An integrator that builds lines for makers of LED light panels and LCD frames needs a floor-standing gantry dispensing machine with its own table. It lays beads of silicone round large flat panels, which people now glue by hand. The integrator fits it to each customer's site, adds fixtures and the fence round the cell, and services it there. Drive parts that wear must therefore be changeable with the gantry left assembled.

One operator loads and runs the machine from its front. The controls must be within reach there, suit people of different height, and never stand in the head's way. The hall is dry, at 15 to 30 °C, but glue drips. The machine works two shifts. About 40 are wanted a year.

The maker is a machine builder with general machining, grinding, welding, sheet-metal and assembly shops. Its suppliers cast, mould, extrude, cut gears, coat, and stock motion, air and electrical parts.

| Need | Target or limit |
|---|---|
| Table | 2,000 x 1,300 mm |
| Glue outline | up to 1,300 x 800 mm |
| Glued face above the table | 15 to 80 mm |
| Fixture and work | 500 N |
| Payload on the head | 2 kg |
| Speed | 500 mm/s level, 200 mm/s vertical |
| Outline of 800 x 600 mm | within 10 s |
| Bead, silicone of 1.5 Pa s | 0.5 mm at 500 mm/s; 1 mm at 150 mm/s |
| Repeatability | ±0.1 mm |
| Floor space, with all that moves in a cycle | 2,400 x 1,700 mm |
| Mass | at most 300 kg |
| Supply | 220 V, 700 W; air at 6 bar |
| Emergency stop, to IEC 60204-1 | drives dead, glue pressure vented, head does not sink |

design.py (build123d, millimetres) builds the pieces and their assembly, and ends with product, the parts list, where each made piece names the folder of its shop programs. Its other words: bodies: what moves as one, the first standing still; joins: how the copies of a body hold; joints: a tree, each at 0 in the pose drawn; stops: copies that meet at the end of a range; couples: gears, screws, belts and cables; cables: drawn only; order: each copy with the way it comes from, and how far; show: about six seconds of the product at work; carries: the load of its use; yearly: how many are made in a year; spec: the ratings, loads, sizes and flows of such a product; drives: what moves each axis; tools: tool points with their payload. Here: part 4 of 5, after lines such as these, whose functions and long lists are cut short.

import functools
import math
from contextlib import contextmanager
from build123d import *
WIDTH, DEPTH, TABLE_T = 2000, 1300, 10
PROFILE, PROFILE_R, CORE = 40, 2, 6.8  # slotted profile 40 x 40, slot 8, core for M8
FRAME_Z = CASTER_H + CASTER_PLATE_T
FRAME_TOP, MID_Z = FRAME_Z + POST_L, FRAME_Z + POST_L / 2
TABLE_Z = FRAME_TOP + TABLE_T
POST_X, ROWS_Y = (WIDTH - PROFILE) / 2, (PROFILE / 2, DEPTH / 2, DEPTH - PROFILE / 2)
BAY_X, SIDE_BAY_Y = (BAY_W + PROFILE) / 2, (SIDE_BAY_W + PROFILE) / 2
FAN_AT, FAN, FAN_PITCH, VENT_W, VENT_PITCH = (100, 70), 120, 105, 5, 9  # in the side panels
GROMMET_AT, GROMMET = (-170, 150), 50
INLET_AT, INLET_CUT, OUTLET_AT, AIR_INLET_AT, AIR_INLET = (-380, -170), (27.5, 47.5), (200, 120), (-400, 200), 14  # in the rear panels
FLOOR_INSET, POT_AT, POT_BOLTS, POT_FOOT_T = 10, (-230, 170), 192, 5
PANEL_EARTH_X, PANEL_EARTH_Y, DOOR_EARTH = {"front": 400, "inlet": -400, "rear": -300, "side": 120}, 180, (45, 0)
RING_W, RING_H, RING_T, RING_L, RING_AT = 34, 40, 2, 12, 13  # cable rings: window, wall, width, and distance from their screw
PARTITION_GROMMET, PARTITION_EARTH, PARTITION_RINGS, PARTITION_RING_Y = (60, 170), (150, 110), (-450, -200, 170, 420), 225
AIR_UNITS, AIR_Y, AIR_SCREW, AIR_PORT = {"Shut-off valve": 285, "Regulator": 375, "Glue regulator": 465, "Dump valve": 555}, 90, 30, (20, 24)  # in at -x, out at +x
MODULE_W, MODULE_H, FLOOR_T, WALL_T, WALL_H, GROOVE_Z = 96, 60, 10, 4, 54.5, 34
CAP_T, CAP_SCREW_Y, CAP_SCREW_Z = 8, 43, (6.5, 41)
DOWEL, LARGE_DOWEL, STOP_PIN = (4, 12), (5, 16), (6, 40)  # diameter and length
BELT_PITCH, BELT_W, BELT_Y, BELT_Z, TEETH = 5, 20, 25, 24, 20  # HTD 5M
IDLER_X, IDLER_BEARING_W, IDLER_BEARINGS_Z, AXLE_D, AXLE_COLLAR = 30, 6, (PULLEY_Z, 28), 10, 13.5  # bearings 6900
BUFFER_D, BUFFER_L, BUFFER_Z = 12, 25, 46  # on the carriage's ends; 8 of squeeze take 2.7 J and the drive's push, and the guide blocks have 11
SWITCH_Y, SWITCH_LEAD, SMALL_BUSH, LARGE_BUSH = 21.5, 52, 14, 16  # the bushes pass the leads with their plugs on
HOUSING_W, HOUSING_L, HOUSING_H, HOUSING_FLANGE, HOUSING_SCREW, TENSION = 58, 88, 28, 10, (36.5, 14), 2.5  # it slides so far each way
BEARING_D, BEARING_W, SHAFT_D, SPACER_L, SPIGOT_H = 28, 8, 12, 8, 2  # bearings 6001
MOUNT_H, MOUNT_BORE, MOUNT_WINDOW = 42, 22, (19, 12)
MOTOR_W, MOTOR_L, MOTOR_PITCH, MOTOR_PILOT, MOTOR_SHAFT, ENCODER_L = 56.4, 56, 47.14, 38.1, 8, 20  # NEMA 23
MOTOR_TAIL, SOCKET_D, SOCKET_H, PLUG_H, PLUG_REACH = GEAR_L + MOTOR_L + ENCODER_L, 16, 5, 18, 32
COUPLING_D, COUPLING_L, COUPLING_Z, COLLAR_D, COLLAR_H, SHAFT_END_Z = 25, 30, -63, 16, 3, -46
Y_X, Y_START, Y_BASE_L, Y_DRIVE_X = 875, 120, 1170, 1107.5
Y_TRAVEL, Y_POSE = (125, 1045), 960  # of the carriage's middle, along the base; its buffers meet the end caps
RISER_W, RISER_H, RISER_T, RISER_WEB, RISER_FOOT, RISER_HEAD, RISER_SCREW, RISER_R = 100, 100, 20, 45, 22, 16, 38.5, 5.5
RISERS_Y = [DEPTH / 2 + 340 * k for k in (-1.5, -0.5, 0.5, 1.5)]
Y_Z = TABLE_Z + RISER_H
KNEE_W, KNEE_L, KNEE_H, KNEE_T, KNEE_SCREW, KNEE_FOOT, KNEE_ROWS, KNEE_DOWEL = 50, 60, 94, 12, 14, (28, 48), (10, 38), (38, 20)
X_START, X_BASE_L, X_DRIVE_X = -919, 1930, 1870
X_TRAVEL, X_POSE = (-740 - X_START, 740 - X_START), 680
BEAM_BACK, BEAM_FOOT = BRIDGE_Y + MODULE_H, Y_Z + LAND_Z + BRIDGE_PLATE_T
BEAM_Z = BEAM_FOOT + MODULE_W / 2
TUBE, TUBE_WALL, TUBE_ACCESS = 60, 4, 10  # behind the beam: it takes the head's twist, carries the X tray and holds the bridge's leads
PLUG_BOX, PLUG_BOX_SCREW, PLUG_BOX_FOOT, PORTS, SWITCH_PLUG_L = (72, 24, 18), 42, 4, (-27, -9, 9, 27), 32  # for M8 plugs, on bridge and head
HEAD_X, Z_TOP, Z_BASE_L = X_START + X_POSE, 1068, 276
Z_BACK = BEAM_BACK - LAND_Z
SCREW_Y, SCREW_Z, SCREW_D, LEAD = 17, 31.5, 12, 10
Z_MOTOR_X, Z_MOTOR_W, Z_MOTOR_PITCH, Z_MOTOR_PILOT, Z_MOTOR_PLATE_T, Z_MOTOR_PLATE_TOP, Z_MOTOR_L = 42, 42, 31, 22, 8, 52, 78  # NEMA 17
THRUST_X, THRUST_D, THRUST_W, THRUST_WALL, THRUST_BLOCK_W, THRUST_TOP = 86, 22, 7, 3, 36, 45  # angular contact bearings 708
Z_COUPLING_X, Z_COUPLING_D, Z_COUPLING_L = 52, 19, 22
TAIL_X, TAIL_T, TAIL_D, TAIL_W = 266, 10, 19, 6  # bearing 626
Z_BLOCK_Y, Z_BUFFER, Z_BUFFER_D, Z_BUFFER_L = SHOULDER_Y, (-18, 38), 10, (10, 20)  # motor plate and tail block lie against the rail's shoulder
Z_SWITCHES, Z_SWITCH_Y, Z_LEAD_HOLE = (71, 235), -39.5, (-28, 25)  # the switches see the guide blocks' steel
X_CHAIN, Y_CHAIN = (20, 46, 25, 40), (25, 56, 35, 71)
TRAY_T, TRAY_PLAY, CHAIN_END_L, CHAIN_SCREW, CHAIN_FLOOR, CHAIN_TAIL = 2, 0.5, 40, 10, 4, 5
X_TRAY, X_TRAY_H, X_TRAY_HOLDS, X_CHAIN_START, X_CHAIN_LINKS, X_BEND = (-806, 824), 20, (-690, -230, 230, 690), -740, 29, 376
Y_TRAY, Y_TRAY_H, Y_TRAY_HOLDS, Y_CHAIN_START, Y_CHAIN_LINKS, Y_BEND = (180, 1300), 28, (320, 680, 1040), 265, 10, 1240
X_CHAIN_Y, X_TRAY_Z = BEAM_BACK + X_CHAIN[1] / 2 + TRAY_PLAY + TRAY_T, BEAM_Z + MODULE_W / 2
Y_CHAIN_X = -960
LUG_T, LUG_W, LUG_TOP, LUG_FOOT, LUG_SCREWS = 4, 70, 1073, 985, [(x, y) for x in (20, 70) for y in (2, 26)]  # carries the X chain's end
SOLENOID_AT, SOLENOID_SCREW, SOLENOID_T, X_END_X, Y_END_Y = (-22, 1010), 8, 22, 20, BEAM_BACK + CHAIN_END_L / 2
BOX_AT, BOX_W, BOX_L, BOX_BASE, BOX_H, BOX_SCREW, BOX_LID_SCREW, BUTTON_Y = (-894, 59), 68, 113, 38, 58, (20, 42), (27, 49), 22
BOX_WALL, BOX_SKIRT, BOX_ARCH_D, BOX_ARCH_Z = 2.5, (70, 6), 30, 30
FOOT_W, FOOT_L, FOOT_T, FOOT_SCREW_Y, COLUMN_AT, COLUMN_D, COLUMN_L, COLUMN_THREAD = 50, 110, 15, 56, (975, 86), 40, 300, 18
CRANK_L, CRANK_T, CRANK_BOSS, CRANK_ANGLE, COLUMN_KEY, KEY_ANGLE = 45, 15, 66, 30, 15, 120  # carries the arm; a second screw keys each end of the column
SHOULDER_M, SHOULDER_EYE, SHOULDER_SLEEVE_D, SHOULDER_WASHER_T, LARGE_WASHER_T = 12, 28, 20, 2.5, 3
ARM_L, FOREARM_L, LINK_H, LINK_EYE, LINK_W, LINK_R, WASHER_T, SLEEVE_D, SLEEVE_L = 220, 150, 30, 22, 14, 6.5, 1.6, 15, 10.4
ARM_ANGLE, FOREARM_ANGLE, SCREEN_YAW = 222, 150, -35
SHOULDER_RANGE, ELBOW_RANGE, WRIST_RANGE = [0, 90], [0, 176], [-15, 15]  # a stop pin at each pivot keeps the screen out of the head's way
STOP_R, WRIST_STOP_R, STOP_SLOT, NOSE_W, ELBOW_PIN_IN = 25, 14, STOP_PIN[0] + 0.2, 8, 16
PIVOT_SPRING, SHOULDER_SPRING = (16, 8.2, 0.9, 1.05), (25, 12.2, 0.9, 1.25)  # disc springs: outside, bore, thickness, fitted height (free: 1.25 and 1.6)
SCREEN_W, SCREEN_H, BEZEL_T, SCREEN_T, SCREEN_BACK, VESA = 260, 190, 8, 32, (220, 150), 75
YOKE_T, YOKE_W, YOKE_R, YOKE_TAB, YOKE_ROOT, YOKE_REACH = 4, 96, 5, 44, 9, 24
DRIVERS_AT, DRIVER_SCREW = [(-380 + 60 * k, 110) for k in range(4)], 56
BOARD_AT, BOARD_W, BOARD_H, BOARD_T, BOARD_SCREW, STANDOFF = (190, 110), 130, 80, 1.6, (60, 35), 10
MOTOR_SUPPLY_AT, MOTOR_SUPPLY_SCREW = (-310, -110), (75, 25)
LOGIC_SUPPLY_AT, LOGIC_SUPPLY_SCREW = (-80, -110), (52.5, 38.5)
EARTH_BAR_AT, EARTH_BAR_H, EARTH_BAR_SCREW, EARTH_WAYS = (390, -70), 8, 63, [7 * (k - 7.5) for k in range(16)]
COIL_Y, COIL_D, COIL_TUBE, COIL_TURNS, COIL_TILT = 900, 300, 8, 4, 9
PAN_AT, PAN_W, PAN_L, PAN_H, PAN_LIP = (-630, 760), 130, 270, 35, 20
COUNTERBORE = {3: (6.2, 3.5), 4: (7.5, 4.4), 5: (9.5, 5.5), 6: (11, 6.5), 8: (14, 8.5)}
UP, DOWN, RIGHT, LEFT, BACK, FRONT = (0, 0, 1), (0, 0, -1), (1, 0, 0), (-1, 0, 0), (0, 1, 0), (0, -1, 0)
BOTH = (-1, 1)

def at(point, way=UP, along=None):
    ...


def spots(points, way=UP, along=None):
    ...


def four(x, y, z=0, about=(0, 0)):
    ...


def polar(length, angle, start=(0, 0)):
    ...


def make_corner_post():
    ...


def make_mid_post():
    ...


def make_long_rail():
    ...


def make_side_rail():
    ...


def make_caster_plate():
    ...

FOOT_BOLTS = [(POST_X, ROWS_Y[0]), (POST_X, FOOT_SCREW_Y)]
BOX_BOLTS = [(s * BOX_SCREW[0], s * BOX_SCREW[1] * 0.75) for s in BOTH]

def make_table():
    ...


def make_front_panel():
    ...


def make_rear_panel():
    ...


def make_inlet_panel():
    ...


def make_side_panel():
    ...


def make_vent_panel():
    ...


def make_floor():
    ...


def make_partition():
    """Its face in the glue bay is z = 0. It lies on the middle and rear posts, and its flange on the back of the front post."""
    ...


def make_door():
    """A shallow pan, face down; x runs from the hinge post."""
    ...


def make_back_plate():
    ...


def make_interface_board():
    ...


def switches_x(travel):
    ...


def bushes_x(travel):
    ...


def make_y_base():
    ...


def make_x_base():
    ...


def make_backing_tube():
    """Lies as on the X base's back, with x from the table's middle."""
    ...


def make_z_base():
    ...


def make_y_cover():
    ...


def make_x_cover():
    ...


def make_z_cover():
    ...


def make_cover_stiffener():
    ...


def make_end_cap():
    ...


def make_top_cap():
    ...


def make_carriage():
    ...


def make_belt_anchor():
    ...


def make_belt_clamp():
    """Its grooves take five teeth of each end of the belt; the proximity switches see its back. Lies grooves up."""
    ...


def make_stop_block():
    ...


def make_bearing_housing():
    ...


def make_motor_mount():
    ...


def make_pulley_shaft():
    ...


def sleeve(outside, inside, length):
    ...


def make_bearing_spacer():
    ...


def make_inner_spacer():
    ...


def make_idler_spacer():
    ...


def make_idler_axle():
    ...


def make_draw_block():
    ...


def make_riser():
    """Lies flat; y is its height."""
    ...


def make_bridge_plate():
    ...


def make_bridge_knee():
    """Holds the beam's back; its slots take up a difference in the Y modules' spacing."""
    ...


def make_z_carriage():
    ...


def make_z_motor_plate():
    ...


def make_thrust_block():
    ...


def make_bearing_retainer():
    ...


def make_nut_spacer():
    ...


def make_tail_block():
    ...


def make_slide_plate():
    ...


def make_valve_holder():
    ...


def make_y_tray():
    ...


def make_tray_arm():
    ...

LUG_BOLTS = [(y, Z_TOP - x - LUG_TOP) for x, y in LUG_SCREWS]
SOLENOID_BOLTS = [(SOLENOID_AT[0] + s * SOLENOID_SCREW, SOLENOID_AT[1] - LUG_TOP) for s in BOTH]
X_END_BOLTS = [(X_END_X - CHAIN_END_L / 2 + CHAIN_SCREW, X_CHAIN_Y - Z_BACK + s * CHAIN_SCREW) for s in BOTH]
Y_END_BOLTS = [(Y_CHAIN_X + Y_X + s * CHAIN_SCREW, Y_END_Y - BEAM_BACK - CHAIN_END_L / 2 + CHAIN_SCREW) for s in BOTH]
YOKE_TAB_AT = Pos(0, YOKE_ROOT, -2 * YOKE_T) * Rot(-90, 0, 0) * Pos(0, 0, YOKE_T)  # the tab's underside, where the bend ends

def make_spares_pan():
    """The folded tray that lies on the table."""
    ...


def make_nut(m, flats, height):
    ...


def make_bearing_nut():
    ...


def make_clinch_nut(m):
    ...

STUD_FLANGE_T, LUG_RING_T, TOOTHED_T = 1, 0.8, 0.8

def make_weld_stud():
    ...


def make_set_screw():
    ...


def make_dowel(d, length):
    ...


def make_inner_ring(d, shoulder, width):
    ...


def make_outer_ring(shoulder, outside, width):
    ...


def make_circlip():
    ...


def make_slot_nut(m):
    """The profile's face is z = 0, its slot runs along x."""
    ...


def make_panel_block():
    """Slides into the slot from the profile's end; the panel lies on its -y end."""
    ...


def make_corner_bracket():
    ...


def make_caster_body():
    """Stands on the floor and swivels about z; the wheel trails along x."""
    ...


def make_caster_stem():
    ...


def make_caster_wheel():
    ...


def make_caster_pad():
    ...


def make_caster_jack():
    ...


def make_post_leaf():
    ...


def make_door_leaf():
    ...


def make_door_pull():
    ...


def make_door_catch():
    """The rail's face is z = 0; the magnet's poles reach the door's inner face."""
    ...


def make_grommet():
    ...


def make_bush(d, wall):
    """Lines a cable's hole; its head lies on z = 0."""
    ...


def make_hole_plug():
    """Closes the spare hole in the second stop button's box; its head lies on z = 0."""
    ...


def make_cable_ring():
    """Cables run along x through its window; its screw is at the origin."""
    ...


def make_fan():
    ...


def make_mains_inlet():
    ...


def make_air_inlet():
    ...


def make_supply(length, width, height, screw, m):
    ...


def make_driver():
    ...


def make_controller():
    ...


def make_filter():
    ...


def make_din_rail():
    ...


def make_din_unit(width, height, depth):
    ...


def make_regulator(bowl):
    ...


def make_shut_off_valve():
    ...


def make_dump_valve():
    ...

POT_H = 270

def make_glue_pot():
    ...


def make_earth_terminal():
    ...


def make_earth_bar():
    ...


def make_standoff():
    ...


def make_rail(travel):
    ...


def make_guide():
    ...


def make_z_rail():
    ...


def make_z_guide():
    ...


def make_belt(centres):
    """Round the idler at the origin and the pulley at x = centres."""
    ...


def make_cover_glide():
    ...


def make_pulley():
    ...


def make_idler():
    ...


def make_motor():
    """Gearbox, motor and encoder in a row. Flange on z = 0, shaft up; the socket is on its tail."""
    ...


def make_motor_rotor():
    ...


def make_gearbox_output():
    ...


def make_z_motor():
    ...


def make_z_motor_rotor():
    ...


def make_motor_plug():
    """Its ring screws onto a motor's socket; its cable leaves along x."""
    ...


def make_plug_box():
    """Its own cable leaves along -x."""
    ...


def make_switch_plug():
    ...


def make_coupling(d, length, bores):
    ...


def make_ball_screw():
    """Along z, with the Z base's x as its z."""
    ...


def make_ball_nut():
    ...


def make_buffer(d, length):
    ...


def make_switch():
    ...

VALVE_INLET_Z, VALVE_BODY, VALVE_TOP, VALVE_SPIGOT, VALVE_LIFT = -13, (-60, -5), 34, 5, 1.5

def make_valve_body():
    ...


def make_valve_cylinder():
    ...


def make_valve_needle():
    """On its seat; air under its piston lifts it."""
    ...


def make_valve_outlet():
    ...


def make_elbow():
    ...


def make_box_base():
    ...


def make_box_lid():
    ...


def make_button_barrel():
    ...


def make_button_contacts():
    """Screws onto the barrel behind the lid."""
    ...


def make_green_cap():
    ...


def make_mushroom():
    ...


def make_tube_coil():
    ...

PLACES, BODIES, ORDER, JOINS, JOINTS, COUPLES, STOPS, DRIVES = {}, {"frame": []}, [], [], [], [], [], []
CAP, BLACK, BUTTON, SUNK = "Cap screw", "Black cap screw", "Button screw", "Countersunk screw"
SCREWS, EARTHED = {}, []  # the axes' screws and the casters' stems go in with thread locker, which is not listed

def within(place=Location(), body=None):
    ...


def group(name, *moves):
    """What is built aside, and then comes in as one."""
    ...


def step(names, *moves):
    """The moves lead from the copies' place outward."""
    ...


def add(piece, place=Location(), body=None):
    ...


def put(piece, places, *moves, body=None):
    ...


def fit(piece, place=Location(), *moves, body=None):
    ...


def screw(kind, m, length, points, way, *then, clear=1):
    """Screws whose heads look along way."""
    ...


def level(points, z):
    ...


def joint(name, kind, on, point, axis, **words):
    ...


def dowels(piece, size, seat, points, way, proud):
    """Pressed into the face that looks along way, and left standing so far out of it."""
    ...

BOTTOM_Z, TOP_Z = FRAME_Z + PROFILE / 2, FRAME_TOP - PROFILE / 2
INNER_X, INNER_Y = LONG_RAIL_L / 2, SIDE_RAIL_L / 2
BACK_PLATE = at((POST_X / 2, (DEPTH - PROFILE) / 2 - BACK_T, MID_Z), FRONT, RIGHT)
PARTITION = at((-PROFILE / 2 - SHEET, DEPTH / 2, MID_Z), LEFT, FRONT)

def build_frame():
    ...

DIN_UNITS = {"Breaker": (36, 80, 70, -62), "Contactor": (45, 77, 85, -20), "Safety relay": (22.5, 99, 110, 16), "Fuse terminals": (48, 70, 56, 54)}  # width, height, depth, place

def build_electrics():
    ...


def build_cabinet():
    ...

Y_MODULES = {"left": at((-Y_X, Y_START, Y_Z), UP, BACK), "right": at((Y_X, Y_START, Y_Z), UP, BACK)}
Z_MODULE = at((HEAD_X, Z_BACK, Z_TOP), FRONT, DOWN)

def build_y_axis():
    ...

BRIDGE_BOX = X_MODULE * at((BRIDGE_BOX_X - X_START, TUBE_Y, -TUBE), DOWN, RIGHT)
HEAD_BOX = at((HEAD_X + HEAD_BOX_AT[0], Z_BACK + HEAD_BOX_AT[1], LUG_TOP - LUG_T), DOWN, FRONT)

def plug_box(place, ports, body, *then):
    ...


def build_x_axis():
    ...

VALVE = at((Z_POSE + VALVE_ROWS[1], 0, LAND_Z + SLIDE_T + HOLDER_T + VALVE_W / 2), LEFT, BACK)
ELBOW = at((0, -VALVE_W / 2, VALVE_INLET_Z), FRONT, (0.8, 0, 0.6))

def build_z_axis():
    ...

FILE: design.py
def drag_chain(axis, tray_place, ends, holds, start, bend, chain, fixed, hold_screw):
    """The tray, the links that stay in it, and the bend, which moves half as far as the axis."""
    size, above = axis.upper(), (0, 0, 120)
    with within(tray_place, fixed):
        fit(size + " tray", Pos(ends[0], 0, 0), above)
        screw(BUTTON, 4, hold_screw, [(x, 0, TRAY_T) for x in holds], UP)
        fit(size + " chain run", Pos(start, 0, TRAY_T), above)
        bolts = [(start + CHAIN_SCREW, s * CHAIN_SCREW) for s in BOTH]
        screw(BUTTON, 4, 10, level(bolts, TRAY_T + CHAIN_FLOOR), UP)
        if axis == "y":
            put("Nut M4", spots(level(bolts, 0), DOWN), (0, 0, -10), (0, 80, 0))
        middle = (bend, 0, TRAY_T + chain[3] + chain[0] / 2)
        fit(size + " chain bend", Pos(middle), above, body=size + " chain")
        travel = next(j["range"] for j in JOINTS if j["name"] == axis)
        joint(size + " chain", "slide", fixed, middle, RIGHT, range=[end / 2 for end in travel], lifts_off=True)
    COUPLES.append({"follows": size + " chain", "drive": axis, "ratio": 0.5, "cable": True})  # the chain's own upper run pushes and pulls its bend


def build_chains():
    drag_chain("y", at((Y_CHAIN_X, 0, Y_Z), UP, BACK), Y_TRAY, Y_TRAY_HOLDS, Y_CHAIN_START, Y_BEND, Y_CHAIN, "frame", 10)
    with within(Pos(-Y_X, BEAM_BACK, BEAM_FOOT + KNEE_H), "bridge"):
        with group("Y chain end", (0, 0, 60)):
            fit("Y chain lug")
            fit("Y chain end", at((Y_CHAIN_X + Y_X, Y_END_Y - BEAM_BACK - CHAIN_END_L / 2, 0), DOWN, BACK), (0, 0, -40))
            screw(BUTTON, 4, 8, level(Y_END_BOLTS, -CHAIN_FLOOR), DOWN)
        screw(CAP, 4, 12, [(x, KNEE_T / 2, LUG_T) for x in (-5, 5)], UP)
    drag_chain("x", Pos(0, X_CHAIN_Y, X_TRAY_Z), X_TRAY, X_TRAY_HOLDS, X_CHAIN_START, X_BEND, X_CHAIN, "bridge", 6)
    with within(Pos(HEAD_X, Z_BACK, LUG_TOP), "saddle"):
        fit("X chain lug", Location(), (0, 0, 120))
        screw(CAP, 5, 12, [(x, LUG_T, z) for x, z in LUG_BOLTS], BACK)
        fit("Solenoid valve", at((SOLENOID_AT[0], LUG_T, SOLENOID_AT[1] - LUG_TOP), BACK, LEFT), (0, 150, 0))
        screw(CAP, 3, 25, [(x, LUG_T + SOLENOID_T, z) for x, z in SOLENOID_BOLTS], BACK)
        fit("X chain end", Pos(X_END_X - CHAIN_END_L / 2, X_CHAIN_Y - Z_BACK, 0), (0, 0, 40))
        screw(BUTTON, 4, 8, level(X_END_BOLTS, CHAIN_FLOOR), UP)
    plug_box(HEAD_BOX, 3, "saddle", (-150, 0, 0))


def build_button_box():
    """Start and stop on the left. On the right the same box, turned round, holds a second stop button at its front."""
    above = (0, 0, 40)
    for side, i, turn in (("left", 1, 0), ("right", -1, 180)):
        with within(Pos(i * BOX_AT[0], BOX_AT[1], TABLE_Z) * Rot(0, 0, turn)):
            fit("Table bush", Location(), above)
            fit("Box base", Location(), above)
            screw(BUTTON, 4, 10, level(BOX_BOLTS, BOX_WALL), UP)
            with group(side + " box lid", (0, 0, 60)):
                fit("Box lid")
                for s, name, head in ((-1, "Start", "cap"), (1, "Stop", "mushroom")):
                    place = Pos(0, s * BUTTON_Y, BOX_H)
                    if side == "right" and name == "Start":
                        fit("Hole plug", place, above)
                        continue
                    step([add(f"{name} button barrel", place), add(f"{name} button {head}", place)], above)
                    fit(f"{name} contacts", place, (0, 0, -40))
            screw(CAP, 4, 25, four(*BOX_LID_SCREW, BOX_H - 6), UP)


SHOULDER = polar(CRANK_L, CRANK_ANGLE, COLUMN_AT)
ARM_ELBOW = polar(ARM_L, ARM_ANGLE, SHOULDER)
WRIST = polar(FOREARM_L, FOREARM_ANGLE, ARM_ELBOW)
CRANK_Z = TABLE_Z + FOOT_T + COLUMN_L
LINKS_Z = [CRANK_Z + CRANK_T + SHOULDER_WASHER_T + k * (LINK_H + SLEEVE_L + WASHER_T) for k in range(3)]
SCREEN = Pos(*WRIST, LINKS_Z[1] + LINK_H + WASHER_T) * Rot(0, 0, SCREEN_YAW) * (YOKE_TAB_AT * Pos(0, YOKE_REACH, 0)).inverse()


def build_screen_arm():
    above, key = (0, 0, 130), polar(COLUMN_KEY, KEY_ANGLE, COLUMN_AT)
    with group("column", above):
        fit("Column foot", Pos(COLUMN_AT[0], 0, TABLE_Z))
        fit("Column", Pos(*COLUMN_AT, TABLE_Z + FOOT_T) * Rot(0, 0, KEY_ANGLE), above)
        screw(SUNK, 8, 30, [(*COLUMN_AT, TABLE_Z)], DOWN)
        screw(CAP, 5, 20, [(*key, TABLE_Z + COUNTERBORE[5][1])], DOWN)
    for bolt, length in zip(FOOT_BOLTS, (40, 35)):
        screw(BLACK, 8, length, [(*bolt, TABLE_Z + FOOT_T)], UP)
    crank = fit("Arm crank", Pos(*COLUMN_AT, CRANK_Z) * Rot(0, 0, CRANK_ANGLE), above)
    screw(SUNK, 8, 30, [(*COLUMN_AT, CRANK_Z + CRANK_T)], UP)
    screw(CAP, 5, 25, [(*key, CRANK_Z + CRANK_T)], UP)

    def washer(point, z, body):
        return fit("Friction washer", Pos(*point, z), above, body=body)

    def sprung_bolt(kind, length, point, z):
        """Its disc spring keeps about 800 N on the friction washers as they creep."""
        fit("Washer M8", Pos(*point, z), above)
        fit("Pivot spring", Pos(*point, z + WASHER_T), above)
        screw(kind, 8, length, [(*point, z + WASHER_T + PIVOT_SPRING[3])], UP)

    def stop_pin(seat, point, z, way, pressed):
        return dowels("Stop pin", STOP_PIN, seat, [(*point, z)], way, STOP_PIN[1] - pressed)[0]

    top, tab = LINKS_Z[2] + LINK_H, LINKS_Z[1] + LINK_H + WASHER_T
    shoulder = fit("Shoulder washer", Pos(*SHOULDER, CRANK_Z + CRANK_T), above)
    with within(body="arm"):
        with group("lower link", above):
            lower = fit("Lower link", Pos(*SHOULDER, LINKS_Z[0]) * Rot(0, 0, ARM_ANGLE))
            shoulder_pin = stop_pin(lower, polar(STOP_R, ARM_ANGLE, SHOULDER), LINKS_Z[0], DOWN, LINK_H)
            elbow_pin = stop_pin(lower, polar(ARM_L - STOP_R, ARM_ANGLE, SHOULDER), LINKS_Z[0] + LINK_H, UP, ELBOW_PIN_IN)
        fit("Shoulder sleeve", Pos(*SHOULDER, LINKS_Z[0] + LINK_H), above)
        fit("Elbow sleeve", Pos(*ARM_ELBOW, LINKS_Z[0] + LINK_H), above)
        elbow = washer(ARM_ELBOW, LINKS_Z[1] - WASHER_T, "arm")
        with group("forearm", above), within(body="forearm"):
            forearm = fit("Arm link", Pos(*ARM_ELBOW, LINKS_Z[1]) * Rot(0, 0, FOREARM_ANGLE))
            wrist_pin = stop_pin(forearm, polar(FOREARM_L - WRIST_STOP_R, FOREARM_ANGLE, ARM_ELBOW), LINKS_Z[1] + LINK_H, UP, LINK_H)
        washer(ARM_ELBOW, LINKS_Z[1] + LINK_H, "arm")
        fit("Elbow sleeve", Pos(*ARM_ELBOW, LINKS_Z[2] - SLEEVE_L), above)
        fit("Upper link", Pos(*SHOULDER, LINKS_Z[2]) * Rot(0, 0, ARM_ANGLE), above)
        sprung_bolt(CAP, 130, ARM_ELBOW, top)
        fit("Jam nut M8", at((*ARM_ELBOW, LINKS_Z[0]), DOWN), (0, 0, -30))
    for piece, t in (("Shoulder washer", SHOULDER_WASHER_T), ("Large washer M12", LARGE_WASHER_T), ("Shoulder spring", SHOULDER_SPRING[3])):  # 650 N
        fit(piece, Pos(*SHOULDER, top), above)
        top += t
    screw(CAP, SHOULDER_M, 150, [(*SHOULDER, top)], UP)
    fit("Jam nut M12", at((*SHOULDER, CRANK_Z), DOWN), (0, 0, -30))

    wrist = washer(WRIST, tab - WASHER_T, "forearm")
    with group("screen", above), within(SCREEN, "screen"):
        step([add("Screen case"), add("Screen glass")])
        yoke = fit("Screen yoke", Location(), (0, 0, -30))
        screw(BUTTON, 4, 10, four(VESA / 2, VESA / 2, -YOKE_T), DOWN)
    with within(body="forearm"):
        washer(WRIST, tab + YOKE_T, "forearm")
        sprung_bolt(BUTTON, 55, WRIST, tab + YOKE_T + WASHER_T)
        fit("Lock nut M8", at((*WRIST, LINKS_Z[1]), DOWN), (0, 0, -30))
    joint("shoulder", "hinge", "frame", (*SHOULDER, LINKS_Z[0]), UP, moves="arm", range=SHOULDER_RANGE, holds_by=[shoulder, lower])
    joint("elbow", "hinge", "arm", (*ARM_ELBOW, LINKS_Z[1]), UP, moves="forearm", range=ELBOW_RANGE, holds_by=[elbow, forearm])
    joint("swivel", "hinge", "forearm", (*WRIST, tab), UP, moves="screen", range=WRIST_RANGE, holds_by=[wrist, yoke])
    for name, ends, pair in (("shoulder", SHOULDER_RANGE, [shoulder_pin, crank]), ("elbow", ELBOW_RANGE[:1], [forearm, elbow_pin]), ("swivel", WRIST_RANGE, [yoke, wrist_pin])):
        STOPS.extend({"joint": name, "at": end, "between": pair} for end in ends)


def lay_out_spares():
    """The coil of spare tube leans on the pan's rim."""
    r, tilt = COIL_TUBE / 2, math.radians(COIL_TILT)
    foot = PAN_AT[0] + PAN_W / 2 + (r + (PAN_H - r) * math.cos(tilt)) / math.sin(tilt)
    pan = fit("Spares pan", at((*PAN_AT, TABLE_Z), UP, BACK), (0, 0, 40), (0, -DEPTH, 0))
    coil = fit("Tube coil", Pos(foot, COIL_Y, TABLE_Z + r) * Rot(0, COIL_TILT, 0) * Pos(-COIL_D / 2, 0, -r), (0, -DEPTH, 0))
    JOINS.extend([[pan, "Table-1", "rests"], [coil, "Table-1", "rests"], [coil, pan, "rests"]])


for stage in (build_frame, build_electrics, build_cabinet, lay_out_spares, build_button_box, build_y_axis, build_x_axis, build_z_axis, build_chains, build_screen_arm):
    stage()


# ---- Cables and tubes ----
CABLES = []
SHEATH, EARTH, RED, AIR, CLEAR_TUBE = "black rubber", "#7fb22e plastic", "#b3261e plastic", "#3f7fd0 plastic", "#e4e4da plastic"


def lead(d, finish, *way):
    """Straight from corner to corner, with a bend of four diameters, or of a corner's fourth number. A body's name holds for the corners after it."""
    corners, body = [], "frame"
    for item in way:
        if isinstance(item, str):
            body = item
        else:
            corners.append((body, Vector(*item[:3]), item[3] if len(item) > 3 else 4 * d))
    legs = [b[1] - a[1] for a, b in zip(corners, corners[1:])]
    runs = [0] + [c[2] * math.tan(math.radians(a.get_angle(b)) / 2) for c, a, b in zip(corners[1:], legs, legs[1:])] + [0]
    through = []
    for k, leg in enumerate(legs):
        share, along = min(1, leg.length / max(runs[k] + runs[k + 1], 1)), leg.normalized()
        ends = [(corners[k][0], corners[k][1] + along * runs[k] * share), (corners[k + 1][0], corners[k + 1][1] - along * runs[k + 1] * share)]
        if (ends[1][1] - ends[0][1]).length < 3:
            ends.pop(0 if k else 1)
        through += [[body, [round(v, 1) for v in point], [round(v, 3) for v in along]] for body, point in ends]
    CABLES.append({"d": d, "finish": finish, "through": through})


def on(place, *points):
    return [tuple((place * Pos(*p)).position) for p in points]


def on_back(*points):
    """Corners as seen from the front panel, from the back plate's middle."""
    return on(BACK_PLATE, *points)


def tie(body, place, width, height, tail=()):
    w, h = width / 2, height / 2
    start, *loop = on(place, (0, h, 0), (w, h, 0), (w, -h, 0), (-w, -h, 0), (-w, h, 0))
    lead(2, "white plastic", body, start, *[(*p, 6) for p in loop], start)
    if tail:
        lead(1.5, "white plastic", body, start, tuple(Vector(start) + Vector(tail)))


# The interface board's plugs, from its middle; but for the four Y switches', no two are alike
SENSORS = ["left Y home", "left Y limit", "right Y home", "right Y limit", "X home", "X limit", "Z home", "Z limit"]
PLUGS = {**{name: (-45.5 + 13 * k, 32) for k, name in enumerate(SENSORS[:4])}, "bridge": (13, 32), "head": (39, 32), "controller": (-56, 2), "24 V": (-44, -31),
         **{name: (x, -32) for name, x in (("brake", -24), ("dump valve", -10), ("fan", 3), ("start", 13), ("safety", 27), ("screen", 45.5))}}


def plug(name):
    x, y = BOARD_AT[0] + PLUGS[name][0], BOARD_AT[1] + PLUGS[name][1]
    return on_back((x, y, STANDOFF + BOARD_T), (x, y, 70 + PLUGS[name][1] / 3))


def driver_plug(k, y):
    return on_back(*[(DRIVERS_AT[k][0] + 6, DRIVERS_AT[k][1] + y, z) for z in (87, 130 + y / 2)])


# The ways through the cable rings: along the top rails, through the partition, and along the back plate's middle
RING_UP = RING_T + RING_H / 2
SIDE_X, UNDER_Z, BUS = INNER_X - RING_UP, FRAME_TOP - PROFILE - RING_UP, on_back((0, 0, RING_UP))[0][1:]
THROUGH = [*on(PARTITION, (*PARTITION_GROMMET, 80), (*PARTITION_GROMMET, -55)), (34, *BUS)]
ON_SIDE = {(i, j): [(i * SIDE_X, DEPTH / 2 + j * y, TOP_Z) for y in (400, 125)] for i in BOTH for j in BOTH}
WAYS = {(-1, j): [*ON_SIDE[-1, j], (-900, DEPTH / 2 + j * 60, UNDER_Z), (-840, DEPTH / 2, UNDER_Z), (-200, DEPTH / 2, UNDER_Z), *THROUGH] for j in BOTH}
WAYS[1, -1] = [*ON_SIDE[1, -1], (SIDE_X, 580, UNDER_Z), (SIDE_X, *BUS)]
WAYS[1, 1] = [*ON_SIDE[1, 1], (SIDE_X, 710, UNDER_Z + 3), *WAYS[1, -1][2:]]
WAYS[0, -1] = [*on(PARTITION, *[(x, PARTITION_RING_Y, RING_UP) for x in (470, 150)]), *THROUGH]
WAYS[0, 1] = [*on(PARTITION, *[(x, PARTITION_RING_Y, RING_UP) for x in (-480, -60)]), *THROUGH]
FRONT_WAY, MAINS_WAY = [(x, PROFILE + RING_UP, TOP_Z) for x in (-280, -760)], [(SIDE_X, y, BOTTOM_Z) for y in (1100, 600)]
LAID = {}


def bundled(d, way):
    """A lead's corners along a way: it lies beside those that were laid before it."""
    before = LAID.setdefault(way[-1], [])
    a, b = polar(0.6 * math.hypot(*before), 137.5 * len(before))
    before.append(d)
    return [(x + a, y + (a + b) / 2, z + b) for x, y, z in way]


def off_bus(y, z, terminal):
    x, out, _ = terminal[-1]
    return [(x, y, z), *[(x, out, z)] * (abs(out - y) > 25), *terminal[::-1]]


def to_plate(d, way, terminal):
    corners = bundled(d, way)
    return [*corners, *off_bus(*corners[-1][1:], terminal)]


def on_plate(d, finish, start, end):
    (_, y, z), = bundled(d, THROUGH[-1:])
    lead(d, finish, *off_bus(y, z, start)[::-1], *off_bus(y, z, end))


def earth_way(k, side=1):
    """One way of the earth bar, from above or from below."""
    return on_back(*[(EARTH_BAR_AT[0] + EARTH_WAYS[k], EARTH_BAR_AT[1] + side * y, EARTH_BAR_H / 2) for y in (0, 30)])


def wire_cabinet():
    x, y, z = BAY_X - INLET_AT[0], DEPTH - 24, MID_Z + INLET_AT[1]
    lead(7, SHEATH, (x - 5, y, z), (x - 5, y - 70, z), *bundled(7, MAINS_WAY), *on_back((290, -250, 20), (290, -144, 20)))
    lead(3, EARTH, (x + 6, y, z - 12), (x + 6, y - 70, z - 12), *bundled(3, MAINS_WAY), *earth_way(15, -1)[::-1])
    lead(6, SHEATH, *on_back((290, -76, 15), (290, -30, 15), (78, -30, 35), (78, -70, 35)))
    lead(6, SHEATH, *on_back((70, -150, 35), (70, -205, 35), (-175, -205, 35), (-175, -129, 24), (-203.5, -129, 24)))
    lead(5, SHEATH, *on_back((86, -150, 20), (86, -182, 20), (10, -182, 18), (10, -129, 18), (-21.5, -129, 18)))
    on_plate(5, RED, on_back((-203.5, -91, 24), (-175, -91, 24)), on_back((120, -71.5, 40)))
    lead(5, RED, *on_back((125, -148.5, 30), (125, -180, 30), (194, -180, 30), (194, -145, 30)))
    for k in range(len(DRIVERS_AT)):
        on_plate(4, RED, on_back((176 + 12 * k, -75, 25)), driver_plug(k, -40))
        on_plate(4, SHEATH, on_back(*[(-80 + 15 * k, 63, z) for z in (42, 70)]), driver_plug(k, 33))
    on_plate(4, RED, on_back((-21.5, -91, 18), (5, -91, 18)), plug("24 V"))
    on_plate(3, SHEATH, plug("brake"), driver_plug(3, -30))  # goes on in the Z motor's cable
    lead(6, SHEATH, *plug("controller"), *on_back((48, 110, 70), (48, 110, 40)))
    lead(4, SHEATH, *plug("safety"), *on_back((156, -30, 125), (156, -70, 125), (156, -70, 77)))
    lead(3, SHEATH, *on_back((150, -150, 77), (150, -150, 110), (120, -140, 110), (120, -140, 59.5)))
    fan = (WIDTH / 2 - 15, DEPTH / 2 - SIDE_BAY_Y + FAN_AT[0], MID_Z + FAN_AT[1] - FAN / 2)
    lead(3, SHEATH, fan, (*fan[:2], fan[2] - 25), *to_plate(3, WAYS[1, -1][-1:], plug("fan")))
    for s, end in ((1, on_back((163, -70, 77), (163, -70, 125))), (-1, plug("start"))):
        x, y = BOX_AT[0] + 2.1 * s, BOX_AT[1]
        lead(4, SHEATH, (x, y + s * (BUTTON_Y - 15), TABLE_Z + 35), (x, y, TABLE_Z + 12), (x, y, TOP_Z - 10), (-SIDE_X, 150, TOP_Z), *to_plate(4, WAYS[-1, -1], end))


def air_port(name, s, out=0):
    return on(PARTITION, (AIR_UNITS[name] + s * (AIR_PORT[0] + out), AIR_Y, AIR_PORT[1]))[0]


def pipe_air():
    x, z, units = -BAY_X - AIR_INLET_AT[0], MID_Z + AIR_INLET_AT[1], list(AIR_UNITS)
    way = on(PARTITION, *[(along, PARTITION_RING_Y - 9, RING_UP + 10) for along in (-480, 225)])
    lead(8, AIR, (x, DEPTH - 20, z), (x, DEPTH - 70, z), *way, air_port(units[0], -1, 40), air_port(units[0], -1))
    for first, second in zip(units, units[1:]):
        lead(8, AIR, air_port(first, 1), air_port(second, -1))
    x, y, z = air_port("Dump valve", 1, 22)
    lead(6, AIR, air_port("Dump valve", 1), (x, y, z), (POT_AT[0] + 40, y, z), (POT_AT[0] + 40, POT_AT[1], z), (POT_AT[0] + 40, POT_AT[1], FRAME_Z + POT_H + 20))
    coil = on(PARTITION, *[(AIR_UNITS["Dump valve"], y, RING_UP) for y in (AIR_Y + 55, PARTITION_RING_Y)])
    lead(3, SHEATH, *coil, *to_plate(3, WAYS[0, -1], plug("dump valve")))


def wire_earths():
    """Back plate, floor, frame, partition, table, each panel and each door has its own lead to the bar; a door's lead hangs slack at the hinge."""
    for k, (body, lug) in enumerate(EARTHED):
        end, out = on(lug, (20, 0, 2.5), (38, 0, 2.5))
        x, y, z = out
        way = WAYS[round(x / POST_X), BOTH[y > DEPTH / 2]]
        if body != "frame":
            inside = min(x, -110)
            start = [body, end, (x, y, 290), (x, 70, 230), "frame", (inside, 110, 330), (inside, 110, UNDER_Z - 20)]
        elif z < MID_Z:
            below = earth_way(k, -1)
            lead(3, EARTH, end, out, (*below[1][:2], z + 20), *below[::-1])
            continue
        elif z > TOP_Z:
            start = [end, out]
        elif z > MID_Z + PANEL_EARTH_Y:
            start = [end, out, (way[0][0], min(max(y, 60), DEPTH - 60), z)]
        else:
            start, way = [end, out], THROUGH
        lead(3, EARTH, *start, *to_plate(3, way, earth_way(k)))


def wire_second_stop():
    """Its contacts are in series with the first stop button's."""
    x, y = -BOX_AT[0], BOX_AT[1]
    lead(4, SHEATH, (x, y + 15 - BUTTON_Y, TABLE_Z + 35), (x, y, TABLE_Z + 12), (x, y, TOP_Z - 10), (SIDE_X, 150, TOP_Z),
         *to_plate(4, WAYS[1, -1], on_back((149, -70, 77), (149, -70, 125))))


def wire_y_modules():
    """The home switches' leads lie on the risers' outer feet, and every switch's lead goes down through a corner of the motor's well."""
    y, foot, plug_z = Y_START + Y_DRIVE_X, TABLE_Z + RISER_FOOT + 1.5, Y_Z - HOUSING_H - MOUNT_H - MOTOR_TAIL - PLUG_H
    for k, (side, i) in enumerate(zip(Y_MODULES, BOTH)):
        x = i * Y_X - BELT_Y
        lead(7, SHEATH, (x, y - PLUG_REACH, plug_z), (x, y - 80, plug_z), *to_plate(7, WAYS[i, 1], driver_plug(k, -20)))
        for end, at_x, hole, s in zip(("home", "limit"), switches_x(Y_TRAVEL), bushes_x(Y_TRAVEL), BOTH):
            switch, hole, outside, well = i * Y_X - SWITCH_Y, Y_START + hole, i * (Y_X + 30), (x + 23 + 2 * s, y - 32)
            if s < 0:
                way = [(outside, hole + 60, foot), (outside, RISERS_Y[3] + 20, foot), (*well, foot)]
            elif i < 0:  # its spare length stands in a loop beside the module
                way = [(-815, hole, 775), (-815, 1200, 775), (-802, 1215, 826, 18), (-820, 1240, 826, 18), (-818, 1215, 745), (well[0] + 25, well[1] - 6, 735), (*well, foot - 3)]
            else:
                way = [(outside, hole, 750), (outside, RISERS_Y[3] + 20, 750), (*well, foot + 15)]
            lead(3, SHEATH, (switch, Y_START + at_x - 13 * s, Y_Z + 17), (switch, hole, Y_Z + 17), (switch, hole, 770), *way, (*well, TOP_Z + 5),
                 *to_plate(3, WAYS[i, 1], plug(f"{side} Y {end}")))


Y_LANES, LANE_GAP = {"X motor": 7, "bridge": 5, "Z motor": 7, "head": 6, "air": 4, "glue": 6}, 2
X_LANES = dict(list(Y_LANES.items())[2:])
Y_LOW, X_LOW, X_HIGH = Y_Z + TRAY_T + Y_CHAIN[0] / 2, X_TRAY_Z + TRAY_T + X_CHAIN[0] / 2, LUG_TOP + X_CHAIN[0] / 2
GROMMET_Y, GROMMET_Z, OVER_KNEE = DEPTH / 2 - SIDE_BAY_Y + GROMMET_AT[0], MID_Z + GROMMET_AT[1], 989


def lane(lanes, name):
    """How far a cable lies off its chain's middle."""
    widths, k = [d + LANE_GAP for d in lanes.values()], list(lanes).index(name)
    return sum(widths[:k]) + widths[k] / 2 - sum(widths) / 2


def to_grommet(name, terminal):
    return to_plate(Y_LANES[name], WAYS[-1, -1], terminal)[::-1]


def through_y_chain(name, beyond):
    """From the cabinet through the grommet and the chain, and over the knee along y = beyond."""
    k, x, r = list(Y_LANES).index(name), Y_CHAIN_X + lane(Y_LANES, name), Y_CHAIN[3]
    y, z = polar(10, 60 * k, (GROMMET_Y, GROMMET_Z))
    out, over = -1048 + 4 * k, OVER_KNEE + k % 2 * 3
    return [(-900, y, z), (out, y, z), (out, 128, 745, 70), (x - 14, 118, Y_LOW, 30), (x, 168, Y_LOW), "Y chain", (x, Y_BEND + r, Y_LOW, r), (x, Y_BEND + r, Y_LOW + 2 * r, r),
            "bridge", (x, BEAM_BACK - 28, Y_LOW + 2 * r, 21), (x, BEAM_BACK - 28, over, 21), (-900, beyond, over), (-838, beyond, over, 21)]


def through_x_chain(name):
    y, r = X_CHAIN_Y + lane(X_LANES, name), X_CHAIN[3]
    return [*through_y_chain(name, y), (-805, y, X_LOW), "X chain", (X_BEND + r, y, X_LOW, r), (X_BEND + r, y, X_LOW + 2 * r, r), "saddle", (HEAD_X + 60, y, X_HIGH)], y


def port(box, k):
    return on(box, *[(PORTS[k], 0, PLUG_BOX[2] + SWITCH_PLUG_L + out) for out in (0, 16 + 3 * k)])


def box_cable(box, out):
    return on(box, *[(-PLUG_BOX[0] / 2 - x, 0, 12) for x in (0, out)])

def wire_bridge():
    """The X motor's and the X switches' leads lie in the backing tube."""
    inside, floor = BEAM_BACK + TUBE - 14, X_TRAY_Z - TUBE + TUBE_WALL
    x, y, z = X_START + X_DRIVE_X, BEAM_BACK + HOUSING_H + MOUNT_H + MOTOR_TAIL + PLUG_H, BEAM_Z + BELT_Y
    lead(7, SHEATH, *to_grommet("X motor", driver_plug(2, -20)), *through_y_chain("X motor", inside), (-838, inside, floor + 4), (x - 80, inside, floor + 4), (x - 80, y, z), (x - PLUG_REACH, y, z))
    end = box_cable(BRIDGE_BOX, 112)
    lead(5, SHEATH, *to_grommet("bridge", plug("bridge")), *through_y_chain("bridge", end[1][1]), *end[::-1])
    for k, (x, hole, s) in enumerate(zip(switches_x(X_TRAVEL), bushes_x(X_TRAVEL), BOTH)):
        z, lying, mouth, end = BEAM_Z + SWITCH_Y, (inside - 14 + 4 * s, floor + 2), X_TRAY[0] - 14 - 2 * s, port(BRIDGE_BOX, k)
        lead(3, SHEATH, "bridge", (X_START + x - 13 * s, BEAM_BACK - 17, z), (X_START + hole, BEAM_BACK - 17, z), (X_START + hole, lying[0], z), (X_START + hole - 40, *lying), (mouth, *lying),
             (mouth, *end[1][1:]), *end[::-1])
    tie("bridge", at((-872, X_CHAIN_Y + 16, OVER_KNEE + 1.5), RIGHT, BACK), 70, 14)
    tie("bridge", at((Y_CHAIN_X, BEAM_BACK - 8, Y_LOW + 2 * Y_CHAIN[3]), BACK, LEFT), 50, 11, (-60, 0, 40))


def wire_head():
    motor_x, motor_y, z = HEAD_X + SCREW_Y, Z_BACK - SCREW_Z, Z_TOP - Z_MOTOR_X + Z_MOTOR_L + PLUG_H
    way, y = through_x_chain("Z motor")
    lead(7, SHEATH, *to_grommet("Z motor", driver_plug(3, -20)), *way, (HEAD_X - 21, y, X_HIGH, 21), (HEAD_X - 21, y, z + 3, 21), (HEAD_X + 115, y, z + 3), (HEAD_X + 115, motor_y, z), (motor_x + PLUG_REACH, motor_y, z))
    for x in (HEAD_X + 65, HEAD_X + 95):
        tie("saddle", at((x, X_CHAIN_Y, (LUG_TOP + z + 6) / 2), RIGHT, BACK), X_CHAIN[1] + 4, z + 10 - LUG_TOP)
    way, y = through_x_chain("head")
    end = box_cable(HEAD_BOX, 42)
    lead(6, SHEATH, *to_grommet("head", plug("head")), *way, (HEAD_X - 35, y, X_HIGH), (HEAD_X - 35, end[1][1], X_HIGH - 8), *end[::-1])
    for k, (x, s) in enumerate(zip(Z_SWITCHES, BOTH)):
        hole, beside, end = (HEAD_X + Z_LEAD_HOLE[0], Z_BACK - Z_LEAD_HOLE[1] - 1.7 * s), HEAD_X - LUG_W / 2 - 5, port(HEAD_BOX, k)
        side, depth, back = HEAD_X + Z_SWITCH_Y, Z_BACK - (17 if s < 0 else 28), Z_BACK + 62 - 2 * s
        inside = [(side, depth, Z_TOP - 35)] + ([(side, depth, Z_TOP - x + 50), (side, Z_BACK - 17, Z_TOP - x + 25)] if s > 0 else []) + [(side, Z_BACK - 17, Z_TOP - x + 13)]
        lead(3, SHEATH, "saddle", *end, (beside, back, end[1][2]), (beside, back, X_HIGH + 8 + 2 * s), (*hole, X_HIGH + 8 + 2 * s), (*hole, Z_TOP - 8), *inside)

    valve_x, valve_y, end = HEAD_X + SOLENOID_AT[0], Z_BACK + LUG_T + 11, port(HEAD_BOX, 2)
    lead(3, SHEATH, "saddle", *end, (valve_x + 16, *end[1][1:]), (valve_x + 16, end[1][1], SOLENOID_AT[1] + 30), (valve_x, valve_y + 32, SOLENOID_AT[1] + 30), (valve_x, valve_y + 17, SOLENOID_AT[1] + 30))
    way, y = through_x_chain("air")
    tee = air_port("Regulator", 1, 25)
    lead(4, CLEAR_TUBE, tee, (-150, *tee[1:]), (-150, tee[1], UNDER_Z), *bundled(4, FRONT_WAY), *way,
         (HEAD_X - 48, y, X_HIGH), (HEAD_X - 48, y, 1030), (valve_x - 12, valve_y + 36, 995), (valve_x - 8, valve_y + 30, 970), (valve_x, valve_y, 970), (valve_x, valve_y, SOLENOID_AT[1] - 22))
    top, = on(Z_MODULE * VALVE, (0, 0, VALVE_TOP))
    lead(4, CLEAR_TUBE, "saddle", (valve_x, valve_y + 19, SOLENOID_AT[1] + 8), (valve_x, valve_y + 38, SOLENOID_AT[1] + 8), (HEAD_X - 46, valve_y + 38, 1045), (HEAD_X - 46, valve_y + 38, 1096), (HEAD_X - 80, 935, 1096, 26), "slide", (top[0], top[1] - 5, 1005, 90), top)
    way, y = through_x_chain("glue")
    elbow = on(Z_MODULE * VALVE * ELBOW, (60, 0, 12), (26, 0, 12))
    lead(6, CLEAR_TUBE, (*POT_AT, FRAME_Z + POT_H + 20), (*POT_AT, UNDER_Z - 40), *bundled(6, FRONT_WAY), *way,
         (HEAD_X - 66, y, X_HIGH + 6), (HEAD_X - 84, 930, X_HIGH + 12, 36), "slide", (elbow[0][0], elbow[0][1], 970, 90), (*elbow[0], 30), elbow[1])


def draw_chain_runs():
    for s in BOTH:
        height, width, pitch, r = Y_CHAIN
        x = Y_CHAIN_X + s * (width - height) / 2
        lead(height, "black plastic", (x, Y_CHAIN_START + Y_CHAIN_LINKS * pitch, Y_LOW), "Y chain", (x, Y_BEND - CHAIN_TAIL * pitch, Y_LOW))
        lead(height, "black plastic", "Y chain", (x, Y_BEND, Y_LOW + 2 * r), "bridge", (x, Y_END_Y + CHAIN_END_L / 2, Y_LOW + 2 * r))
        height, width, pitch, r = X_CHAIN
        y = X_CHAIN_Y + s * (width - height) / 2
        lead(height, "black plastic", "bridge", (X_CHAIN_START + X_CHAIN_LINKS * pitch, y, X_LOW), "X chain", (X_BEND - CHAIN_TAIL * pitch, y, X_LOW))
        lead(height, "black plastic", "X chain", (X_BEND, y, X_LOW + 2 * r), "saddle", (HEAD_X + X_END_X + CHAIN_END_L / 2, y, X_HIGH))


def wire_screen():
    """Its spare length hangs under the screen in three turns, tied at the top and the bottom."""
    socket, = on(SCREEN, (-38, -SCREEN_BACK[1] / 2, 12))
    x, y, top, bottom = *socket[:2], 900, 735
    turns = []
    for k in range(3):
        near, left, right = y + 9 - 9 * k, x - 2 + 3 * k, x + 54 + 3 * k
        turns += [(left + 4, near, bottom + 8 * k, 26), (right + 4, near - 2, bottom + 8 * k, 26), (right - 8, near - 4, top, 26), (left - 8, near - 6, top, 26)]
    lead(8, SHEATH, "screen", socket, (x, y, top + 50), "frame", (x - 4, y + 9, top - 10), *turns, (x + 12, y - 22, bottom + 10, 26), (x + 57, y - 22, bottom + 10, 26), (812, 60, 815, 90), (1040, 140, 715),
         (1040, GROMMET_Y, GROMMET_Z), (900, GROMMET_Y, GROMMET_Z), *to_plate(8, WAYS[1, -1], plug("screen")))
    tie("frame", at((x - 3, y - 4, top - 30), UP, FRONT), 40, 14, (-32, 0, -70))
    tie("frame", at((x + 60, y - 4, bottom + 42), DOWN, FRONT), 44, 16, (-120, 0, -38))


def tie_spare_tube():
    r, height = COIL_D / 2 - 0.2 * COIL_TUBE, 0.8 * COIL_TUBE * (COIL_TURNS - 1) + COIL_TUBE
    tie("frame", PLACES["Tube coil"][0] * Rot(0, 0, 235) * at((r, 0, height / 2), FRONT, RIGHT), 2 * COIL_TUBE, height + 2, (-12, 0, 90))


for stage in (wire_y_modules, wire_bridge, wire_head, wire_screen, pipe_air, wire_cabinet, wire_earths, wire_second_stop, draw_chain_runs, tie_spare_tube):
    stage()


def copies(piece, shape):
    return [place * shape for place in PLACES[piece]]


if __name__ == "__main__":
    assembly = Compound(children=[
        *copies("Long rail", make_long_rail()),  # Long rail
        *copies("Slot nut M8", make_slot_nut(8)),  # Slot nut M8
        *copies("Slot nut M5", make_slot_nut(5)),  # Slot nut M5
        *copies("Panel block", make_panel_block()),  # Panel block
        *copies("Corner post", make_corner_post()),  # Corner post
        *copies("Side rail", make_side_rail()),  # Side rail
        *copies("Mid post", make_mid_post()),  # Mid post
        *copies("Slot nut M6", make_slot_nut(6)),  # Slot nut M6
        *copies("Slot nut M4", make_slot_nut(4)),  # Slot nut M4
        *copies("Partition", make_partition()),  # Partition
        *copies("Cable ring", make_cable_ring()),  # Cable ring
        *copies("Corner bracket", make_corner_bracket()),  # Corner bracket
        *copies("Floor", make_floor()),  # Floor
        *copies("Caster plate", make_caster_plate()),  # Caster plate
        *copies("Caster stem", make_caster_stem()),  # Caster stem
        *copies("Caster body", make_caster_body()),  # Caster body
        *copies("Caster wheel", make_caster_wheel()),  # Caster wheel
        *copies("Caster jack", make_caster_jack()),  # Caster jack
        *copies("Caster pad", make_caster_pad()),  # Caster pad
        *copies("Back plate", make_back_plate()),  # Back plate
        *copies("Clinch nut M3", make_clinch_nut(3)),  # Clinch nut M3
        *copies("Clinch nut M4", make_clinch_nut(4)),  # Clinch nut M4
        *copies("Clinch nut M5", make_clinch_nut(5)),  # Clinch nut M5
        *copies("Motor supply", make_supply(225, 124, 41, MOTOR_SUPPLY_SCREW, 4)),  # Motor supply
        *copies("Logic supply", make_supply(129, 97, 30, LOGIC_SUPPLY_SCREW, 3)),  # Logic supply
        *copies("Driver", make_driver()),  # Driver
        *copies("Controller", make_controller()),  # Controller
        *copies("Mains filter", make_filter()),  # Mains filter
        *copies("Shut-off valve", make_shut_off_valve()),  # Shut-off valve
        *copies("Regulator", make_regulator(60)),  # Regulator
        *copies("Glue regulator", make_regulator(12)),  # Glue regulator
        *copies("Dump valve", make_dump_valve()),  # Dump valve
        *copies("DIN rail", make_din_rail()),  # DIN rail
        *copies("Breaker", make_din_unit(*DIN_UNITS["Breaker"][:3])),  # Breaker
        *copies("Contactor", make_din_unit(*DIN_UNITS["Contactor"][:3])),  # Contactor
        *copies("Safety relay", make_din_unit(*DIN_UNITS["Safety relay"][:3])),  # Safety relay
        *copies("Fuse terminals", make_din_unit(*DIN_UNITS["Fuse terminals"][:3])),  # Fuse terminals
        *copies("Earth terminal", make_earth_terminal()),  # Earth terminal
        *copies("Toothed washer", sleeve(8, 4.3, TOOTHED_T)),  # Toothed washer
        *copies("Large washer M4", sleeve(12, 4.3, 1)),  # Large washer M4
        *copies("Earth bar", make_earth_bar()),  # Earth bar
        *copies("Standoff", make_standoff()),  # Standoff
        *copies("Interface board", make_interface_board()),  # Interface board
        *copies("Glue pot", make_glue_pot()),  # Glue pot
        *copies("Table", make_table()),  # Table
        *copies("Front panel", make_front_panel()),  # Front panel
        *copies("Weld stud", make_weld_stud()),  # Weld stud
        *copies("Nut M4", make_nut(4, 7, 3.2)),  # Nut M4
        *copies("Inlet panel", make_inlet_panel()),  # Inlet panel
        *copies("Mains inlet", make_mains_inlet()),  # Mains inlet
        *copies("Air inlet", make_air_inlet()),  # Air inlet
        *copies("Air inlet nut", make_nut(AIR_INLET, 17, 4)),  # Air inlet nut
        *copies("Rear panel", make_rear_panel()),  # Rear panel
        *copies("Vent panel", make_vent_panel()),  # Vent panel
        *copies("Grommet", make_grommet()),  # Grommet
        *copies("Fan", make_fan()),  # Fan
        *copies("Side panel", make_side_panel()),  # Side panel
        *copies("Door catch", make_door_catch()),  # Door catch
        *copies("Door", make_door()),  # Door
        *copies("Door pull", make_door_pull()),  # Door pull
        *copies("Door leaf", make_door_leaf()),  # Door leaf
        *copies("Post leaf", make_post_leaf()),  # Post leaf
        *copies("Nut M5", make_nut(5, 8, 4.7)),  # Nut M5
        *copies("Spares pan", make_spares_pan()),  # Spares pan
        *copies("Tube coil", make_tube_coil()),  # Tube coil
        *copies("Table bush", make_bush(LARGE_BUSH, TABLE_T)),  # Table bush
        *copies("Box base", make_box_base()),  # Box base
        *copies("Box lid", make_box_lid()),  # Box lid
        *copies("Hole plug", make_hole_plug()),  # Hole plug
        *copies("Start button barrel", make_button_barrel()),  # Start button barrel
        *copies("Start button cap", make_green_cap()),  # Start button cap
        *copies("Start contacts", make_button_contacts()),  # Start contacts
        *copies("Stop button barrel", make_button_barrel()),  # Stop button barrel
        *copies("Stop button mushroom", make_mushroom()),  # Stop button mushroom
        *copies("Stop contacts", make_button_contacts()),  # Stop contacts
        *copies("Y base", make_y_base()),  # Y base
        *copies("Y rail", make_rail(Y_TRAVEL)),  # Y rail
        *copies("Guide block", make_guide()),  # Guide block
        *copies("Stop block", make_stop_block()),  # Stop block
        *copies("Buffer", make_buffer(BUFFER_D, BUFFER_L)),  # Buffer
        *copies("Proximity switch", make_switch()),  # Proximity switch
        *copies("Lead bush", make_bush(SMALL_BUSH, FLOOR_T)),  # Lead bush
        *copies("Idler", make_idler()),  # Idler
        *copies("Bearing 6900 inner ring", make_inner_ring(AXLE_D, 13.8, IDLER_BEARING_W)),  # Bearing 6900 inner ring
        *copies("Bearing 6900 outer ring", make_outer_ring(13.8, 22, IDLER_BEARING_W)),  # Bearing 6900 outer ring
        *copies("Idler axle", make_idler_axle()),  # Idler axle
        *copies("Idler spacer", make_idler_spacer()),  # Idler spacer
        *copies("Washer M6", sleeve(12, 6.4, WASHER_T)),  # Washer M6
        *copies("Bearing housing", make_bearing_housing()),  # Bearing housing
        *copies("Bearing 6001 inner ring", make_inner_ring(SHAFT_D, 17.1, BEARING_W)),  # Bearing 6001 inner ring
        *copies("Bearing 6001 outer ring", make_outer_ring(17.1, BEARING_D, BEARING_W)),  # Bearing 6001 outer ring
        *copies("Bearing spacer", make_bearing_spacer()),  # Bearing spacer
        *copies("Inner spacer", make_inner_spacer()),  # Inner spacer
        *copies("Pulley shaft", make_pulley_shaft()),  # Pulley shaft
        *copies("Circlip", make_circlip()),  # Circlip
        *copies("Pulley", make_pulley()),  # Pulley
        *copies("Set screw M4x6", make_set_screw()),  # Set screw M4x6
        *copies("Motor mount", make_motor_mount()),  # Motor mount
        *copies("Coupling", make_coupling(COUPLING_D, COUPLING_L, (MOTOR_SHAFT, MOTOR_SHAFT))),  # Coupling
        *copies("Motor", make_motor()),  # Motor
        *copies("Motor rotor", make_motor_rotor()),  # Motor rotor
        *copies("Gearbox output", make_gearbox_output()),  # Gearbox output
        *copies("Motor plug", make_motor_plug()),  # Motor plug
        *copies("Washer M5", sleeve(10, 5.3, 1)),  # Washer M5
        *copies("Draw block", make_draw_block()),  # Draw block
        *copies("Belt anchor", make_belt_anchor()),  # Belt anchor
        *copies("Y belt", make_belt(Y_DRIVE_X - IDLER_X)),  # Y belt
        *copies("Belt clamp", make_belt_clamp()),  # Belt clamp
        *copies("Carriage", make_carriage()),  # Carriage
        *copies("Cover glide", make_cover_glide()),  # Cover glide
        *copies("Dowel 4x12", make_dowel(*DOWEL)),  # Dowel 4x12
        *copies("Dowel 5x16", make_dowel(*LARGE_DOWEL)),  # Dowel 5x16
        *copies("End cap", make_end_cap()),  # End cap
        *copies("Y cover", make_y_cover()),  # Y cover
        *copies("Riser", make_riser()),  # Riser
        *copies("Tray arm", make_tray_arm()),  # Tray arm
        *copies("Bridge plate", make_bridge_plate()),  # Bridge plate
        *copies("Bridge knee", make_bridge_knee()),  # Bridge knee
        *copies("X base", make_x_base()),  # X base
        *copies("X rail", make_rail(X_TRAVEL)),  # X rail
        *copies("X belt", make_belt(X_DRIVE_X - IDLER_X)),  # X belt
        *copies("X cover", make_x_cover()),  # X cover
        *copies("Cover stiffener", make_cover_stiffener()),  # Cover stiffener
        *copies("Backing tube", make_backing_tube()),  # Backing tube
        *copies("Beam bush", make_bush(SMALL_BUSH, FLOOR_T + TUBE_WALL)),  # Beam bush
        *copies("Plug box", make_plug_box()),  # Plug box
        *copies("Switch plug", make_switch_plug()),  # Switch plug
        *copies("Z base", make_z_base()),  # Z base
        *copies("Z rail", make_z_rail()),  # Z rail
        *copies("Z guide block", make_z_guide()),  # Z guide block
        *copies("Z carriage", make_z_carriage()),  # Z carriage
        *copies("Ball screw", make_ball_screw()),  # Ball screw
        *copies("Ball nut", make_ball_nut()),  # Ball nut
        *copies("Thrust block", make_thrust_block()),  # Thrust block
        *copies("Bearing 708 inner ring", make_inner_ring(8, 12.5, THRUST_W)),  # Bearing 708 inner ring
        *copies("Bearing 708 outer ring", make_outer_ring(12.5, THRUST_D, THRUST_W)),  # Bearing 708 outer ring
        *copies("Bearing retainer", make_bearing_retainer()),  # Bearing retainer
        *copies("Nut spacer", make_nut_spacer()),  # Nut spacer
        *copies("Bearing nut", make_bearing_nut()),  # Bearing nut
        *copies("Z coupling", make_coupling(Z_COUPLING_D, Z_COUPLING_L, (5, 6))),  # Z coupling
        *copies("Bearing 626 inner ring", make_inner_ring(6, 10.2, TAIL_W)),  # Bearing 626 inner ring
        *copies("Bearing 626 outer ring", make_outer_ring(10.2, TAIL_D, TAIL_W)),  # Bearing 626 outer ring
        *copies("Tail block", make_tail_block()),  # Tail block
        *copies("Z motor plate", make_z_motor_plate()),  # Z motor plate
        *copies("Z motor", make_z_motor()),  # Z motor
        *copies("Z motor rotor", make_z_motor_rotor()),  # Z motor rotor
        *copies("Z buffer", make_buffer(Z_BUFFER_D, Z_BUFFER_L[0])),  # Z buffer
        *copies("Tail buffer", make_buffer(Z_BUFFER_D, Z_BUFFER_L[1])),  # Tail buffer
        *copies("Top cap", make_top_cap()),  # Top cap
        *copies("Z cover", make_z_cover()),  # Z cover
        *copies("Cap bush", make_bush(LARGE_BUSH, CAP_T)),  # Cap bush
        *copies("Slide plate", make_slide_plate()),  # Slide plate
        *copies("Valve holder", make_valve_holder()),  # Valve holder
        *copies("Valve body", make_valve_body()),  # Valve body
        *copies("Valve cylinder", make_valve_cylinder()),  # Valve cylinder
        *copies("Valve outlet", make_valve_outlet()),  # Valve outlet
        *copies("Valve needle", make_valve_needle()),  # Valve needle
        *copies("Glue elbow", make_elbow()),  # Glue elbow
        *copies("Y tray", make_y_tray()),  # Y tray
